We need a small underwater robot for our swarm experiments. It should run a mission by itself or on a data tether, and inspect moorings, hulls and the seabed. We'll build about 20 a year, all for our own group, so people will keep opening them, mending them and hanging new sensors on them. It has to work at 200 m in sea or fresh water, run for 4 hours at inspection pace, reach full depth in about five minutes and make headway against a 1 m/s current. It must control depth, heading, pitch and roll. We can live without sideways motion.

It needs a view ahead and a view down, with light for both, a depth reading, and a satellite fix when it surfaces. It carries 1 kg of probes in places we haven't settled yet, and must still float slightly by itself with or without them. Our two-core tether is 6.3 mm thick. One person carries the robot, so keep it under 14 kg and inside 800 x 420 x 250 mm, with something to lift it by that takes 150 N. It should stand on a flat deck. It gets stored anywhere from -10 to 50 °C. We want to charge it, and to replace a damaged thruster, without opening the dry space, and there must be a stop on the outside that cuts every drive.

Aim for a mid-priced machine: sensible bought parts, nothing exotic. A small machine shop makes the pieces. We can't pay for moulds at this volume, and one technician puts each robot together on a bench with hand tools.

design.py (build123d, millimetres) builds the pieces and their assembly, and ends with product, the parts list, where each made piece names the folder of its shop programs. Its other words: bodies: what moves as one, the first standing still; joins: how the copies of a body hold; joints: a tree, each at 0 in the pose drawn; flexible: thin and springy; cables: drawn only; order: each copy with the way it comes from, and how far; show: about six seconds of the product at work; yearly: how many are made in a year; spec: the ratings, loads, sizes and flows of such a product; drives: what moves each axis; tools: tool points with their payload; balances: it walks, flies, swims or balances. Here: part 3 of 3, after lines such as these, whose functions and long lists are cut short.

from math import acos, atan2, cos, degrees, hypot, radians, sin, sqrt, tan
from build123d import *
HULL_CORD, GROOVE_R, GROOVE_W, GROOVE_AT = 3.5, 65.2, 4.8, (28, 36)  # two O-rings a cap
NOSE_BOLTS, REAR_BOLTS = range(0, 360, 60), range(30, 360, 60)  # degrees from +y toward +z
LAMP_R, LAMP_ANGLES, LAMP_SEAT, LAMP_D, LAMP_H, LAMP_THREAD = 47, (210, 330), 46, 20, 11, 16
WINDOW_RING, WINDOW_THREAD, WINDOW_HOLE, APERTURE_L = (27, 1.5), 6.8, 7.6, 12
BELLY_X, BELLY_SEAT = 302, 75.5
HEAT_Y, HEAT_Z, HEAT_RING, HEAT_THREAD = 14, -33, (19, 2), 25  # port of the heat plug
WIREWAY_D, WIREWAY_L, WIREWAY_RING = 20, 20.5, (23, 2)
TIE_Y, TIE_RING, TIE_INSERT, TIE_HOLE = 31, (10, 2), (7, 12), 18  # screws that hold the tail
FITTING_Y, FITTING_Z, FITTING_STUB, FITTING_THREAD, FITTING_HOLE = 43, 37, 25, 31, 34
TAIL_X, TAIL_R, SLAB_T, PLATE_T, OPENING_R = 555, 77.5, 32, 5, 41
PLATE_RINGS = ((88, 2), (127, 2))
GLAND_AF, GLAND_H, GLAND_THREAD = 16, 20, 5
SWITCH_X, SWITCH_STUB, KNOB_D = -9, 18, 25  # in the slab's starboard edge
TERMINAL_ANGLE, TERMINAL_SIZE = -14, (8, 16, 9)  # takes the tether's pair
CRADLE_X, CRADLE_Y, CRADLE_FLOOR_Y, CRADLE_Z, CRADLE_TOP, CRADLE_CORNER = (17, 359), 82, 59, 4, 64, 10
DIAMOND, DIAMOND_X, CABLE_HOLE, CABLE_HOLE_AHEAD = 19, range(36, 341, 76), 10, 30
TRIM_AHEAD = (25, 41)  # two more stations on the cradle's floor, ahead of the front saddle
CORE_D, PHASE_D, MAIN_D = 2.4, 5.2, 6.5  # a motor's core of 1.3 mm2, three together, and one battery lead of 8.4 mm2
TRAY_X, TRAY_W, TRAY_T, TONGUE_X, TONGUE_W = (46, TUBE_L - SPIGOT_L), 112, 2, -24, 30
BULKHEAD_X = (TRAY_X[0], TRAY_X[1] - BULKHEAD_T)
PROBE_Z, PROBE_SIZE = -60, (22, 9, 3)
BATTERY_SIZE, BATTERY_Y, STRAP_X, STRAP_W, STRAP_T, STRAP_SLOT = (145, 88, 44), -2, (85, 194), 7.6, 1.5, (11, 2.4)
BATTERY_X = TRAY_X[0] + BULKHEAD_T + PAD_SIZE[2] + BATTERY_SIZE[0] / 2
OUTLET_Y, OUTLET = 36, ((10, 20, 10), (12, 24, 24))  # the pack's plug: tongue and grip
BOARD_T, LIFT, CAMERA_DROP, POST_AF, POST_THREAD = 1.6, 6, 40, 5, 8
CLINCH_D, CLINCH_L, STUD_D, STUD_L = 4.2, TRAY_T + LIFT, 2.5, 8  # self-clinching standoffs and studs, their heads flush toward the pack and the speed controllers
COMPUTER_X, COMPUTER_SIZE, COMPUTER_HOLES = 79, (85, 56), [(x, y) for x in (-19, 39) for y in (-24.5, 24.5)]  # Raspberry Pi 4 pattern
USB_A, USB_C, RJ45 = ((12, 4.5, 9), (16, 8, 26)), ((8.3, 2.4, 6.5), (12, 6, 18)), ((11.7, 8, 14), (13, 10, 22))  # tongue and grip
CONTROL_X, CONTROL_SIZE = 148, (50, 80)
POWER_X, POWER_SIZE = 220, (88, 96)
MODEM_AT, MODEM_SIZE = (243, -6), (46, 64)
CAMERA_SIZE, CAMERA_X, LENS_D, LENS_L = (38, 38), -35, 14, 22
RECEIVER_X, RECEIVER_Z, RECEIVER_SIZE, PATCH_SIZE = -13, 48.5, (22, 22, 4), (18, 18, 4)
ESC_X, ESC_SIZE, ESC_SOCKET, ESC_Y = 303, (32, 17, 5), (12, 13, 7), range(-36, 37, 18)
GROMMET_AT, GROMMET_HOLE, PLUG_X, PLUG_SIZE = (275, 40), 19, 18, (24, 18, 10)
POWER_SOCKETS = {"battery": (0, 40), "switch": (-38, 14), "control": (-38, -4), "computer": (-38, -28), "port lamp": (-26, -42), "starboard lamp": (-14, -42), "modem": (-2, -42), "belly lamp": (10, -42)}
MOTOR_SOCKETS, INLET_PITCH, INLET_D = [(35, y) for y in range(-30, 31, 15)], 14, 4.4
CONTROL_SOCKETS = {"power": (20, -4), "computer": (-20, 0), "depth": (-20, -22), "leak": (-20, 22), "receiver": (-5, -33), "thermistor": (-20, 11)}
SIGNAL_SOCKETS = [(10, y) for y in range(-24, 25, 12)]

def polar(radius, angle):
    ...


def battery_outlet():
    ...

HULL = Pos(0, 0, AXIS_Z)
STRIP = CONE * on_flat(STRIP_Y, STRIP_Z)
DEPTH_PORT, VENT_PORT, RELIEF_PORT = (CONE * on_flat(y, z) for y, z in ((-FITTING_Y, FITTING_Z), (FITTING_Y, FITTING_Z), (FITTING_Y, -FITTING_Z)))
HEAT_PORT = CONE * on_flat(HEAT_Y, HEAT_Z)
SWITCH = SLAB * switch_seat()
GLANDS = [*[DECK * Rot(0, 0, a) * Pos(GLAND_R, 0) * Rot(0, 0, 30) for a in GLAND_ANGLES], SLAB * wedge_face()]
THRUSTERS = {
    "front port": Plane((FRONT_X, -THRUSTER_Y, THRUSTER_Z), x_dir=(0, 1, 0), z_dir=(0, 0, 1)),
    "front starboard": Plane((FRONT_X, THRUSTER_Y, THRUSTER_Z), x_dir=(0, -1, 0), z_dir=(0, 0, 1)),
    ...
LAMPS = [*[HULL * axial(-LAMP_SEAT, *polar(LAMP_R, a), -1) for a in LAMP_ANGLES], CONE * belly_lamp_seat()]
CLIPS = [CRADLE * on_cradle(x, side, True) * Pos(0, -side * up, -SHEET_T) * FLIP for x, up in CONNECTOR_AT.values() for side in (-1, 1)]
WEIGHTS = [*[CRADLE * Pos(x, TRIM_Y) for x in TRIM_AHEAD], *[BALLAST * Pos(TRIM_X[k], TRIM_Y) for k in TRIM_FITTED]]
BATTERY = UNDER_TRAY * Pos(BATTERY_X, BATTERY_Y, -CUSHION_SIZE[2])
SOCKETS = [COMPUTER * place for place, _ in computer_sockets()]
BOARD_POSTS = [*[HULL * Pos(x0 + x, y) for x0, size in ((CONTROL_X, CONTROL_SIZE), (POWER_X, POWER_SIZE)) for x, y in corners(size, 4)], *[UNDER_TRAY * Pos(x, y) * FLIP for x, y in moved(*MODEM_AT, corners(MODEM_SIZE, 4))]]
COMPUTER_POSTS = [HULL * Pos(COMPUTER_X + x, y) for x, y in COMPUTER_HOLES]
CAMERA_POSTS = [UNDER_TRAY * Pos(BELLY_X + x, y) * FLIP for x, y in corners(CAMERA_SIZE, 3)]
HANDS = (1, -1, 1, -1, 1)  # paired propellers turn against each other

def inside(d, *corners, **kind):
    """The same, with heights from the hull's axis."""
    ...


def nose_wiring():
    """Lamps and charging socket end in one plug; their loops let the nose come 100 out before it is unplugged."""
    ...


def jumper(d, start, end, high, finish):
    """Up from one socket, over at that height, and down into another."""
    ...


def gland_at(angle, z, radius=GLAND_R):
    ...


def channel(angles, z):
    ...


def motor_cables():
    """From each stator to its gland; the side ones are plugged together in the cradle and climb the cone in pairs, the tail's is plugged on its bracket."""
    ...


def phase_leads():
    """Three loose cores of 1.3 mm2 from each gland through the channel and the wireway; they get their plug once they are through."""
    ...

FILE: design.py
def tray_wiring():
    deck, esc_top = LIFT + BOARD_T, ESC_SIZE[2]
    power = {name: (POWER_X + x, y, deck) for name, (x, y) in POWER_SOCKETS.items()}
    control = {name: (CONTROL_X + x, y, deck) for name, (x, y) in CONTROL_SOCKETS.items()}
    into = lambda socket, high: [(*socket[:2], high), socket]
    along = lambda place, *reaches: [tuple((place * Pos(0, 0, reach)).position - HULL.position) for reach in reaches]
    out_of = lambda k, plug, reach: along(SOCKETS[k], plug[1][2], plug[1][2] + reach)
    modem = lambda x, y, high: [(MODEM_AT[0] + x, MODEM_AT[1] + y, z) for z in (-38, -TRAY_T - LIFT - BOARD_T - high)]
    plug, turn = PLUG_X + PLUG_SIZE[0] / 2, TRAY_X[0] - 7
    (outlet_x, outlet_y, outlet_z), (hole_x, hole_y), inlet_x = along(BATTERY * battery_outlet(), OUTLET[1][2])[0], GROMMET_AT, power["battery"][0]
    terminal = gland_at(TERMINAL_ANGLE - 8, SLAB_T / 2 - 4)
    red, black, grey = "red plastic", "black plastic", "grey plastic"
    return [
        *[inside(MAIN_D, (outlet_x, outlet_y, outlet_z + k), (hole_x - k, hole_y, outlet_z + k), (hole_x - k, hole_y, 36 - k), *into((inlet_x + side * INLET_PITCH / 2, hole_y, deck), 36 - k), finish=colour) for side, k, colour in ((1, 3.5, red), (-1, -3.5, black))],
        *[jumper(PHASE_D, (POWER_X + x, y, deck), (ESC_X - 13, esc_y, esc_top), 42, red) for (x, y), esc_y in zip(MOTOR_SOCKETS, ESC_Y)],
        *[jumper(1.6, (CONTROL_X + x, y, deck), (ESC_X - 9, esc_y - 5, esc_top), 47, "white plastic") for (x, y), esc_y in zip(SIGNAL_SOCKETS, ESC_Y)],
        jumper(2, power["control"], control["power"], 26, grey),
        inside(3, power["computer"], (*power["computer"][:2], 30), (172, 36, 34), (140, 50, 28), (118, 59, 20), *reversed(out_of(3, USB_C, 10)), finish=red),
        jumper(2, control["computer"], (COMPUTER_X + 24, -24.5, deck + 8.5), 30, grey),
        inside(2, power["modem"], (*power["modem"][:2], 24), (power["modem"][0], -60, 22), (222, -59, -28), (MODEM_AT[0] - 18, -30, -38), *modem(-18, 0, 10), finish=red),
        inside(3, *out_of(0, RJ45, 11), (0, -38, 14), (70, -35, 14), (105, -60.5, 12), (140, -60.5, -21), (205, -54, -32), (235, -14, -44), (MODEM_AT[0], 0, -42), *modem(0, 25, 12), finish="blue plastic"),
        inside(3, *out_of(1, USB_A, 10), (-16, 0, 10.5), (CAMERA_X + 4, 0, 10.5)),
        inside(3, *out_of(2, USB_A, 11), (-3, 39, 14), (70, 39, 18), (125, 45, 18), (160, 60.5, 10), (200, 60.5, -20), (BELLY_X, 58, -26), (BELLY_X, 30, -24), (BELLY_X, -10.5, -24), (BELLY_X, -10.5, 4 - TRAY_T - CAMERA_DROP)),
        inside(2.5, (RECEIVER_X + RECEIVER_SIZE[0] / 2, 0, RECEIVER_Z + 2), (15, 0, RECEIVER_Z + 2), (100, -33, 40), *into(control["receiver"], 40), finish=grey),
        inside(2.5, (plug, -6, -5), (turn, -6, -5), (turn, -39, -5), (turn, -42, 22), (160, -50, 26), *into(power["port lamp"], 26)),
        inside(2.5, (plug, -1, -9.5), (turn, -1, -9.5), (turn, -43, -9.5), (turn, -46, 28), (170, -49, 32), *into(power["starboard lamp"], 32)),
        inside(3, (plug, 5, -7), (turn + 1, 5, -7), (turn + 1, 26, -28), (BATTERY_X - BATTERY_SIZE[0] / 2, 26, -28), finish=red),
        inside(2.5, *along(LAMPS[2], -LAMP_THREAD, -LAMP_THREAD - 14), (350, -22, -28), (312, -28, -24), (280, -60, -24), (250, -60, 26), *into(power["belly lamp"], 28)),
        inside(2.5, *along(DEPTH_PORT, -FITTING_STUB, -FITTING_HOLE - 6), (400, -34, 22), (310, -11, 53), *into(control["depth"], 53), finish=grey),
        inside(1.6, (BULKHEAD_X[1] - PROBE_SIZE[2], 8, PROBE_Z), (300, 22, -56), (215, 48, -42), (150, 56, -30), (132, 64, -4), (127, 54, 36), *into(control["leak"], 38), finish=grey),
        inside(2.5, *along(SWITCH, -SWITCH_STUB, -SWITCH_STUB - 9), gland_at(112, -1, 50), gland_at(138, 4, 50), gland_at(155, 4, 49.5), (505.5, 8, 5), (505, -5, 7), (497, -5, 6.8), (440, -5, 6.8), (410, -2, 26), (310, 8, 53), *into(power["switch"], 53), finish=red, core=1.2),
        inside(2.5, terminal, gland_at(-40, SLAB_T / 2 - 4), *channel(range(-65, -141, -25), -8.5), (499, -12, -8.5), (496, 0, -8.2), (425, 0, -8.2), (350, -16, -20), (320, -24, -32), (280, -24, -36), *modem(18, -12, 10), finish="yellow plastic"),
        inside(1.6, (BATTERY_X - BATTERY_SIZE[0] / 2, 33, -22), (turn, 33, -22), (turn, 33, 30), *into(control["thermistor"], 30), finish=grey),
    ]


# ---------------------------------------------------------------- order of assembly
X, Y, Z = Vector(1, 0, 0), Vector(0, 1, 0), Vector(0, 0, 1)


def copies(name, *numbers):
    return [f"{name}-{n}" for n in numbers or (1,)]


def put(names, way=None, travel=30):
    return {"put": names, "from": list(way), "travel": travel} if way is not None else {"put": names}


def group(name, *steps):
    return {"group": name, "steps": list(steps)}


def normal(place):
    return Plane(place).z_dir


def propeller_of(n):
    hand = HANDS[n - 1]
    return f"{'Right' if hand > 0 else 'Left'} propeller-{HANDS[:n].count(hand)}"


def pad_screws(n, plane):
    return put(copies("Pad screw", *range(4 * n - 3, 4 * n + 1)), plane.x_dir, 15)


def thruster(n):
    """The parts of one bought thruster."""
    return [propeller_of(n), *[f"{name}-{count * n - k}" for name, (count, *_) in THRUSTER_PARTS.items() if count for k in range(count)]]


def stretched_on(*numbers):
    return {"put": copies("Hull O-ring", *numbers), "in_place": "opened"}  # whole rings, stretched over the spigot


def window_steps(n, way):
    return [*[put(copies(name, n), way, 25) for name in ("Window O-ring", "Window", "Window retainer")], put(copies("Retainer screw", *range(4 * n - 3, 4 * n + 1)), way, 20)]

def order():
    """Everything that is wired inside hangs on the rear cone, so the tube goes on last; the thrusters plug in outside."""
    planes = list(enumerate(THRUSTERS.values(), 1))
    every = lambda name, count: copies(name, *range(1, count + 1))
    weights = range(len(TRIM_AHEAD) + 1, len(WEIGHTS) + 1)
    return [
        group("nose", put(copies("Nose cap")), *window_steps(1, -X), put(copies("Lamp", 1, 2) + copies("Charging socket"), -X, 60), stretched_on(1, 3)),
        group("tube", put(copies("Hull tube")), put(copies("Aperture liner"), -Z, 15), *window_steps(2, -Z)),
        group(
            "tail plate",
            put(copies("Tail plate")), put(every("Gland", 5) + copies("Anode"), Z), put(copies("Anode screw"), Z), put(copies("Gland", 6), normal(GLANDS[-1])), put(copies("Gland plug"), normal(GLANDS[-1])),
            put(thruster(5), Z, 80), pad_screws(*planes[4]), put(copies("Connector clip", 5), -Y), put(copies("Tether terminal"), -Z, 10),
        ),
        group("tail slab", put(copies("Tail slab")), put(every("Tail insert", 2), -X, 20), put(copies("Main switch"), Y)),
        group("battery", put(copies("Battery") + copies("Battery plug")), put(copies("Battery pad", 1), -X, 10), put(copies("Battery pad", 2), X, 10)),
        group(
            "tray",
            put(copies("Tray")), put(every("Board standoff", 8) + every("Computer standoff", 4), -Z, 15), put(copies("Board standoff", *range(9, 13)) + every("Camera stud", 4), Z, 15),
            put(copies("Tray grommet"), Z, 10), put(copies("Bulkhead", 1), -X, 90), put(copies("Bulkhead", 2), X),
            put(copies("Tray screw", 1, 2, 5, 6), -Y, 15), put(copies("Tray screw", 3, 4, 7, 8), Y, 15),
            put(copies("Leak probe"), -X, 10), put(copies("Probe screw"), -X, 15), put(copies("Battery stop"), -Z), put(every("Stop screw", 2), Z, 15),
            put(every("Camera standoff", 4), -Z, 10),
            put(every("Battery cushion", 2) + copies("Nose plug"), -Z), put(["@battery"], -Z, 70), {"put": every("Battery strap", 2), "in_place": "tied"},
            put(copies("Tether modem") + copies("Camera", 2), -Z), put(copies("Board screw", *range(9, 13)) + every("Belly camera screw", 4), -Z, 10),
            put(copies("Control board") + copies("Power board") + copies("Computer"), Z), put(every("Board screw", 8) + every("Computer screw", 4), Z, 20),
            put(copies("Network plug") + every("Camera plug", 2), -X, 15), put(copies("Computer plug"), Y, 10),
            put(every("Speed controller", 5), Z), put(copies("Controller clamp"), Z), put(every("Clamp screw", 2), Z, 20),
            put(copies("Camera mount"), Z, 60), put(every("Mount screw", 2), -Z, 15), put(copies("Satellite receiver"), Z, 10), put(copies("Camera", 1), -X), put(every("Front camera screw", 4), -X),
        ),
        group(
            "cradle",
            put(copies("Cradle")), put(copies("Grommet", 1), Y, 10), put(copies("Grommet", 2), -Y, 10), put(copies("Anode", 2), Y, 10), put(copies("Anode screw", 2), Y, 20),
            *[put(copies("Connector clip", n), normal(place)) for n, place in enumerate(CLIPS, 1)],
            put(every("Saddle", 2) + every("Trim weight", 2), Z, 70), put(every("Saddle screw", 4) + every("Weight screw", 2), -Z, 15), put(every("Saddle pin", 2), Z),
            *[step for n, plane in planes[:4] for step in (put(thruster(n), -plane.x_dir), pad_screws(n, plane))],
        ),
        group("ballast", put(copies("Ballast plate")), put(copies("Trim weight", *weights), Z), put(copies("Weight screw", *weights), -Z, 15)),
        group("top plate", put(copies("Top plate")), put(copies("Handle"), Z), put(every("Handle screw", 2), -Z, 20)),
        put(copies("Rear cone")), stretched_on(2, 4),
        put(copies("Depth gauge") + copies("Pressure cell"), normal(DEPTH_PORT)), put(copies("Vent"), normal(VENT_PORT)), put(copies("Lamp", 3), -Z),
        put(copies("Relief valve") + copies("Heat plug O-ring") + copies("Probe strip"), normal(STRIP)), put(copies("Heat plug") + every("Strip screw", 2), normal(STRIP), 20),
        put(every("Dowel", 2) + copies("Wireway O-ring") + every("Tail screw O-ring", 2), X, 15), put(["@tail slab"], X),
        put(every("Tail washer", 2), -X, 130), put(every("Tail spring", 2), -X, 130), put(every("Tail screw", 2), -X, 170),
        put(copies("Inner plate O-ring") + copies("Outer plate O-ring"), Z, 10), put(["@tail plate"], Z, 110), put(every("Plate screw", 8), Z, 70),
        {"put": copies("Heat pipe"), "path": [list(-25 * normal(HEAT_PORT)), [-130, 0, 0]]},
        put(["@tray"], -X, 60), put(every("Rack screw", 4), -X, 20),
        put(["@tube"], -X, 440), *[{"put": copies("Cone screw", n), "path": [[55, 0, 0], [0, *polar(40, a)]]} for n, a in enumerate(REAR_BOLTS, 1)],
        put(["@nose"], -X, 120), put(every("Nose screw", 6), -X, 50),
        put(copies("Radial screw", 1, 3), Y, 20), put(copies("Radial screw", 2, 4), -Y, 20), put(copies("Vent plug"), normal(VENT_PORT), 20),
        put(["@cradle"], -Z, 110), {"put": every("Band", 2), "in_place": "threaded"}, put(every("Foot", 2), -Z, 10),
        put(copies("Thruster connector", 1, 2), -X, 70), put(copies("Thruster connector", 3, 4, 5), X, 90),
        put(["@top plate"], Z), put(every("Top screw", 2), Z, 20),
        {"put": every("Cradle tie", 2) + every("Cable tie", 2), "in_place": "tied"},
        put(["@ballast"], -Z), put(every("Ballast screw", 6), -Z, 10),
    ]


# ---------------------------------------------------------------- product
def made(name, material, finish):
    return {name: {"folder": name.lower().replace(" ", "_"), "material": material, "finish": finish}}


def bought(name, finish, material, grams, *threads):
    return {"bought": name, "finish": finish, "material": material, "grams": grams, **({"threads": list(threads)} if threads else {})}


def thread(male, d, pitch, start, end):
    return {"male": male, "d": d, "pitch": pitch, "from": [0, 0, start], "to": [0, 0, end]}


ACETAL, ALLOY, SHEET, STAINLESS, NYLON = "acetal (POM)", "aluminium 6061-T6", "aluminium 5052-H32", "stainless steel 316", "PA12"
WHITE, BLACK, RED = "#f1f0ea plastic", "#141414 plastic", "#a5301f paint"
FASTENERS = {  # all A4 stainless; those that go into metal are fitted with threadlocker
    "Nose screw": "ISO4762 M4x25", "Cone screw": "ISO4762 M4x25", "Radial screw": "ISO4026 M6x16", "Retainer screw": "ISO10642 M3x16", "Strip screw": "ISO10642 M3x16",
    "Dowel": "ISO2338 5x16", "Tail screw": "ISO4762 M6x35", "Plate screw": "ISO10642 M4x16", "Saddle screw": "ISO10642 M3x12", "Saddle pin": "ISO2338 5x18",
    "Weight screw": "ISO10642 M4x10", "Ballast screw": "ISO10642 M3x6", "Handle screw": "ISO7380 M5x16", "Top screw": "ISO4762 M6x16", "Anode screw": "ISO4762 M3x12",
    "Pad screw": "ISO4762 M3x8", "Rack screw": "ISO4762 M3x16", "Probe screw": "ISO7380 M3x10", "Tray screw": "ISO10642 M3x10", "Stop screw": "TAPPING 2.9x9.5",
    "Board screw": "ISO7380 M3x6", "Computer screw": "ISO7045 M2.5x6", "Clamp screw": "ISO7380 M3x14", "Mount screw": "TAPPING 2.9x9.5",
    "Front camera screw": "TAPPING 2.2x6.5", "Belly camera screw": "ISO7045 M2.5x6",
}
SEALS = {"Hull O-ring": (130, HULL_CORD), "Window O-ring": WINDOW_RING, "Wireway O-ring": WIREWAY_RING, "Tail screw O-ring": TIE_RING, "Inner plate O-ring": PLATE_RINGS[0], "Outer plate O-ring": PLATE_RINGS[1], "Heat plug O-ring": HEAT_RING}
THRUSTER, GLOSS = "flooded brushless thruster of the T200 pattern with both propellers and cable, 12 V 17 A, 36 N", "#101010 paint"
THRUSTER_PARTS = {  # count in one thruster, finish, material, grams and threads
    "Duct": (1, GLOSS, "PC", 90), "Motor base": (1, GLOSS, "PC", 18), "Nose cone": (1, GLOSS, "PC", 7), "Right propeller": (0, "clear", "PC", 11), "Left propeller": (0, "clear", "PC", 11),
    "Stator": (1, "copper", "electrical steel M270-35A", 72), "Magnet ring": (1, "blackened steel", "mild steel S235", 33), "Rotor bell": (1, "#7686c6 anodised aluminium", ALLOY, 20),
    "Rotor shaft": (1, "stainless steel", STAINLESS, 7), "Sleeve bearing": (2, "cream plastic", ACETAL, 0.3), "Shaft collar": (1, "stainless steel", STAINLESS, 2.6), "Collar screw": (1, "stainless steel", STAINLESS, 0.1),
    "Propeller screw": (2, "stainless steel", STAINLESS, 0.6), "Pad insert": (4, "brass", "brass C360", 0.3, thread(False, 3, 0.5, 0, -6)),
    "Rim screw": (4, "stainless steel", STAINLESS, 0.5, thread(True, 2.9, -1.1, -1.3, -9.5)), "Nose cone screw": (2, "stainless steel", STAINLESS, 0.8, thread(True, 2.9, -1.1, 0, -13)),
}
PACK = "lithium-ion pack 4S4P 21700, 14.8 V 18 Ah, with keyed 110 A anti-spark plug, 80 A fuse, protection board, a 10 k thermistor on a two-pole lead and a charging lead that gives no current back"
GAUGE, VENT = "depth and temperature sensor, 30 bar, I2C, M10 penetrator with O-ring", "enclosure vent and plug, M10 penetrator with O-rings"
PORT_THREAD, POCKET_THREAD = (thread(True, 10, 1.5, 0, -stub) for stub in (FITTING_STUB, LAMP_THREAD))
NUMBERS = range(1, len(THRUSTERS) + 1)
TOP_SPEED = 18000  # degrees a second: 3,000 rpm at 12 V

product = {
    "name": "Five-thruster underwater inspection vehicle",
    "yearly": 20,
    "pieces": {
        **made("Hull tube", ACETAL, "#ececee plastic"), **made("Nose cap", ACETAL, WHITE), **made("Rear cone", ACETAL, WHITE), **made("Tail slab", ACETAL, WHITE),
        **made("Tail plate", ALLOY, "aluminium"), **made("Heat plug", ALLOY, "aluminium"), **made("Probe strip", ALLOY, "aluminium"),
        **made("Window", "acrylic", "clear"), **made("Window retainer", ALLOY, "aluminium"), **made("Aperture liner", "aluminium 7075-T6", "black anodised aluminium"),
        **made("Cradle", SHEET, "aluminium"), **made("Top plate", ALLOY, "aluminium"), **made("Handle", STAINLESS, "polished stainless steel"),
        **made("Saddle", ACETAL, BLACK), **made("Foot", "rubber EPDM", "black rubber"), **made("Trim weight", STAINLESS, "black paint"), **made("Ballast plate", ACETAL, BLACK),
        **made("Tray", SHEET, "aluminium"), **made("Bulkhead", ACETAL, WHITE), **made("Camera mount", NYLON, BLACK), **made("Battery stop", NYLON, BLACK), **made("Controller clamp", ALLOY, "aluminium"),
        **made("Battery cushion", "rubber EPDM", "black rubber"), **made("Battery pad", "rubber EPDM", "black rubber"), **made("Power board", "FR4", "green plastic"), **made("Control board", "FR4", "green plastic"),
        **{name: {"bought": size, "finish": "stainless steel", "material": STAINLESS} for name, size in FASTENERS.items()},
        **{name: {"bought": f"ORING {bore}x{cord}", "finish": "black rubber", "material": "rubber NBR"} for name, (bore, cord) in SEALS.items()},
        **{name: bought(THRUSTER, *part) for name, (_, *part) in THRUSTER_PARTS.items()},
        "Tail insert": {"bought": "INSERT M6x12"},
        "Tail washer": bought("large washer ISO 7093 M6, 18 x 1.6, A4", "stainless steel", STAINLESS, 2.8),
        "Tail spring": bought("disc springs DIN 2093 A 12.5 x 6.2 x 0.7, two nested pairs back to back", "blackened steel", "spring steel", 2),
        "Band": {**bought("constant-tension worm-drive band clamp, 16 mm wide, A4, whose disc springs take up 4 mm of girth", "polished stainless steel", STAINLESS, 70), "flexible": True},
        "Anode": bought("zinc button anode 14 x 8", "zinc", "zinc", 8),
        "Thruster connector": bought("keyed three-pole in-line underwater connector, plug and socket, 22 A, 60 bar", "black rubber", "PA6", 14),
        "Connector clip": bought("self-adhesive nylon clip for 13 mm", BLACK, "PA6", 1),
        "Cradle tie": {**bought("cable tie 2.5 x 100", BLACK, "PA6", 0.3), "flexible": True},
        "Cable tie": {**bought("cable tie 2.5 x 100", BLACK, "PA6", 0.3), "flexible": True},
        "Battery strap": {**bought("releasable cable tie 7.6 x 370", BLACK, "PA6", 5), "flexible": True},
        "Gland": bought("pressure cable gland M12 x 1.5 with O-ring, 30 bar, nickel-plated brass", "chrome", "brass C360", 17, thread(True, 12, 1.5, 0, -GLAND_THREAD)),
        "Grommet": bought("slit flanged rubber cable bush for a 10 hole", "black rubber", "rubber EPDM", 0.3),
        "Tray grommet": bought("cable grommet, 15 bore, for a 19 hole in 2 mm sheet", "black rubber", "rubber EPDM", 1),
        "Tether terminal": bought("two-pole lever terminal", "orange plastic", "PA6", 1),
        "Gland plug": bought("blanking pin 6.5 for cable glands", BLACK, "PA6", 0.5),
        "Depth gauge": bought(GAUGE, RED, ALLOY, 11, PORT_THREAD),
        "Pressure cell": bought(GAUGE, BLACK, "PA6", 1),
        "Vent": bought(VENT, RED, ALLOY, 8, PORT_THREAD),
        "Vent plug": bought(VENT, RED, ALLOY, 5),
        "Relief valve": bought("pressure relief valve, opens outward at 0.7 bar, M10 penetrator with O-ring, 95 bar", "black paint", ALLOY, 12, PORT_THREAD),
        "Heat pipe": bought("heat pipe 8 x 180", "copper", "copper", 26),
        "Main switch": bought("sealed rotary switch 5 A, M10 penetrator with O-ring, 100 bar", "black paint", ALLOY, 20, thread(True, 10, 1.5, 0, -SWITCH_STUB)),
        "Lamp": bought("potted through-hull LED lamp 10 to 17 V 5 W, M10 with O-ring", "aluminium", ALLOY, 13, POCKET_THREAD),
        "Charging socket": bought("potted two-pole wet-mate socket 8 A with sealing cap, M10 with O-ring", "black paint", ALLOY, 20, POCKET_THREAD),
        "Nose plug": bought("keyed and latched six-way inline connector, 9 A a pole", WHITE, "PA6", 6),
        "Battery": bought(PACK, "blue plastic", "PVC", 1160), "Battery plug": bought(PACK, BLACK, "PA6", 12),
        "Network plug": bought("RJ45 plug on its patch lead", "blue plastic", "PVC", 3),
        "Camera plug": bought("USB-A plug on the camera's lead", BLACK, "PVC", 5), "Computer plug": bought("USB-C plug on a power lead, 3 A", BLACK, "PVC", 2),
        "Speed controller": bought("reversible sensorless brushless speed controller 7 to 26 V 30 A, with XT60 lead and a keyed 30 A motor socket", "#1f4fa0 plastic", "FR4", 16),
        "Computer": bought("single-board vision computer 85 x 56 with heat sink, 5 V 7 W", "green plastic", "FR4", 60),
        "Tether modem": bought("two-wire Ethernet tether modem, 7 to 28 V 2.5 W", "#1f4fa0 plastic", "FR4", 30),
        "Camera": bought("USB board camera 38 x 38 with M12 lens, 5 V 1 W", BLACK, "FR4", 17),
        "Satellite receiver": bought("satellite receiver with 18 mm patch antenna and three-axis compass, I2C, 3.3 V 0.1 W", "cream plastic", "FR4", 9),
        "Leak probe": bought("sponge-tipped leak probe", "yellow plastic", "FR4", 1),
        "Board standoff": {"bought": f"STANDOFF M3x{CLINCH_L}"}, "Computer standoff": {"bought": f"STANDOFF M2.5x{CLINCH_L}"}, "Camera stud": {"bought": f"STUD M{STUD_D}x{STUD_L}"},
        "Camera standoff": bought(f"hexagon standoff M{STUD_D} x {CAMERA_DROP}, female-female, {POST_AF} across flats", "aluminium", ALLOY, 2.2, *[thread(False, STUD_D, 0.45, *ends) for ends in ((0, POST_THREAD), (CAMERA_DROP, CAMERA_DROP - POST_THREAD))]),
    },
    "bodies": {
        "hull": copies("Hull tube"),
        **{f"{name} rotor": [propeller_of(n), *copies("Propeller screw", 2 * n - 1, 2 * n), *[f"{piece}-{n}" for piece in ("Rotor bell", "Magnet ring", "Rotor shaft", "Shaft collar", "Collar screw")]] for n, name in zip(NUMBERS, THRUSTERS)},
    },
    "joins": [
        *[[f"{a}-{n}", b, how] for n in (1, 2) for a, b, how in (("Dowel", "Rear cone-1", "press"), ("Band", "Hull tube-1", "clamp"), ("Band", "Cradle-1", "clamp"), ("Foot", "Cradle-1", "glue"), ("Battery strap", "Battery-1", "tie"), ("Battery strap", "Tray-1", "tie"), ("Cradle tie", "Cradle-1", "tie"), ("Grommet", "Cradle-1", "glue"))],
        *[[f"Saddle pin-{n}", f"Saddle-{n}", "press"] for n in (1, 2)],
        *[[f"{name}-{n}", "Tray-1", "press"] for name, posts in (("Board standoff", BOARD_POSTS), ("Computer standoff", COMPUTER_POSTS), ("Camera stud", CAMERA_POSTS)) for n in range(1, len(posts) + 1)],
        *[[f"Tail insert-{n}", "Tail slab-1", "press"] for n in (1, 2)],  # knurled, and melted in with a hot tip
        *[join for n in range(1, len(CLIPS) + 1) for join in ([f"Connector clip-{n}", "Cradle-1", "glue"], [f"Thruster connector-{n}", f"Connector clip-{n}", "clamp"])],
        *[[f"Speed controller-{n}", "Tray-1", "glue"] for n in NUMBERS],  # on heat-conducting tape
        *[[copy, "Tray-1", "glue"] for copy in ("Nose plug-1", *copies("Battery cushion", 1, 2))],  # these and the next four on adhesive tape
        ["Battery pad-1", "Battery-1", "glue"], ["Battery pad-2", "Battery-1", "glue"], ["Satellite receiver-1", "Camera mount-1", "glue"], ["Tether terminal-1", "Tail plate-1", "glue"],
        *[[copy, "Computer-1", "press"] for copy in ("Network plug-1", "Computer plug-1", *copies("Camera plug", 1, 2))],
        ["Gland plug-1", "Gland-6", "press"],  # the gland's cap nut squeezes its seal onto the pin
        ["Pressure cell-1", "Depth gauge-1", "glue"],  # potted in as sold
        ["Aperture liner-1", "Hull tube-1", "press"],
        ["Connector clip-5", "Tail plate-1", "glue"], ["Thruster connector-5", "Connector clip-5", "clamp"],
    ],
    "joints": [{"name": name, "type": "hinge", "on": "hull", "moves": f"{name} rotor", "at": list(plane.origin), "axis": list(plane.z_dir)} for name, plane in THRUSTERS.items()],
    # Direct drive without brake or encoder: the controllers commutate from back EMF. Each gives 36 N ahead and about 29 N astern.
    "drives": [{"joint": name, "by": [f"Stator-{n}", f"Magnet ring-{n}"], "rated": 0.5, "peak": 0.6, "speed": TOP_SPEED, "brake": False} for n, name in zip(NUMBERS, THRUSTERS)],
    "tools": [{"on": "Cradle-1", "at": [DIAMOND_X[1], 0, CRADLE_Z], "payload_kg": 1}],  # probes on the cradle's spare holes, either side, in place of trim weights; estimated
    "balances": True,
    # Rails
    #   Battery, 14.8 V, 60 A held and 85 A for seconds, behind its own 80 A fuse: a 110 A plug at the pack, 8.4 mm2 leads soldered into the power board,
    #     two MOSFETs and a shunt, by which the control board holds the sum to 60 A, and to less as the pack warms, which it reads from the pack's thermistor.
    #     The main switch in the tail gates the MOSFETs, so it is the stop: it cuts all five drives.
    #   Charging, 16.8 V, 5 A: from the socket in the nose through the nose plug to the pack's protection board. The relief valve lets off any gas.
    #   Motors, throttled to 12 V and 17 A each: 20 A fuse, 30 A XT60 and twin lead to a speed controller, 30 A plug and three cores to a gland,
    #     jacketed cable to the stator, with a 22 A underwater plug for each thruster. All these cores are 1.3 mm2.
    #     Each controller takes its pulses from the control board, whose watchdog stops them when commands cease.
    #   Auxiliary, 14.8 V, 5 A fuse: tether modem 0.2 A, whose pair ends in the terminal under the wedge, and three lamps of 0.35 A behind a MOSFET.
    #   5 V, 2 A: converter for the computer, which feeds both cameras over USB and talks to the modem over Ethernet.
    #   5 V, 0.5 A: converter for the control board; its 3.3 V feeds controller, inertial unit, leak probe, thermistor, and on I2C the depth gauge and the satellite receiver with its compass.
    "cables": [*motor_cables(), *phase_leads(), *tray_wiring(), *nose_wiring()],
    "order": order(),
    "show": [
        {"light": True, "seconds": 0.4},
        {"move": {"front port": -720, "front starboard": 720, "tail": -720}, "seconds": 1.4, "steady": True},
        {"move": {"middle port": -1080, "middle starboard": 1080, "front port": -900, "front starboard": 900, "tail": -900}, "seconds": 1.8, "steady": True},
        {"move": {"middle port": -1620, "middle starboard": 540}, "seconds": 1.1, "steady": True},
        {"move": {"front port": 0, "front starboard": 0, "tail": 0}, "seconds": 1.5, "steady": True},
    ],
    # Trim: without weights it floats 0.7 kg in fresh water and 1 kg in the sea; a weight takes 0.09 kg. With the stations counted 1 to 13 from the front,
    # it lies level with 0.2 kg in hand on 1, 2, 4 to 7, 9, 10 and 12 in the sea, as drawn, and on 1 to 6 in fresh water.
    # With 1 kg of probes (0.63 kg in water) it takes 9 and 10 in the sea, and none in fresh water, where 0.06 kg is in hand.
    "spec": {"grams": 11300, "volts": 14.8, "watts": 65, "ip": 68, "run_hours": 4, "loads": [{"on": "Handle-1", "newtons": 150, "way": [0, 0, 1]}]},
}
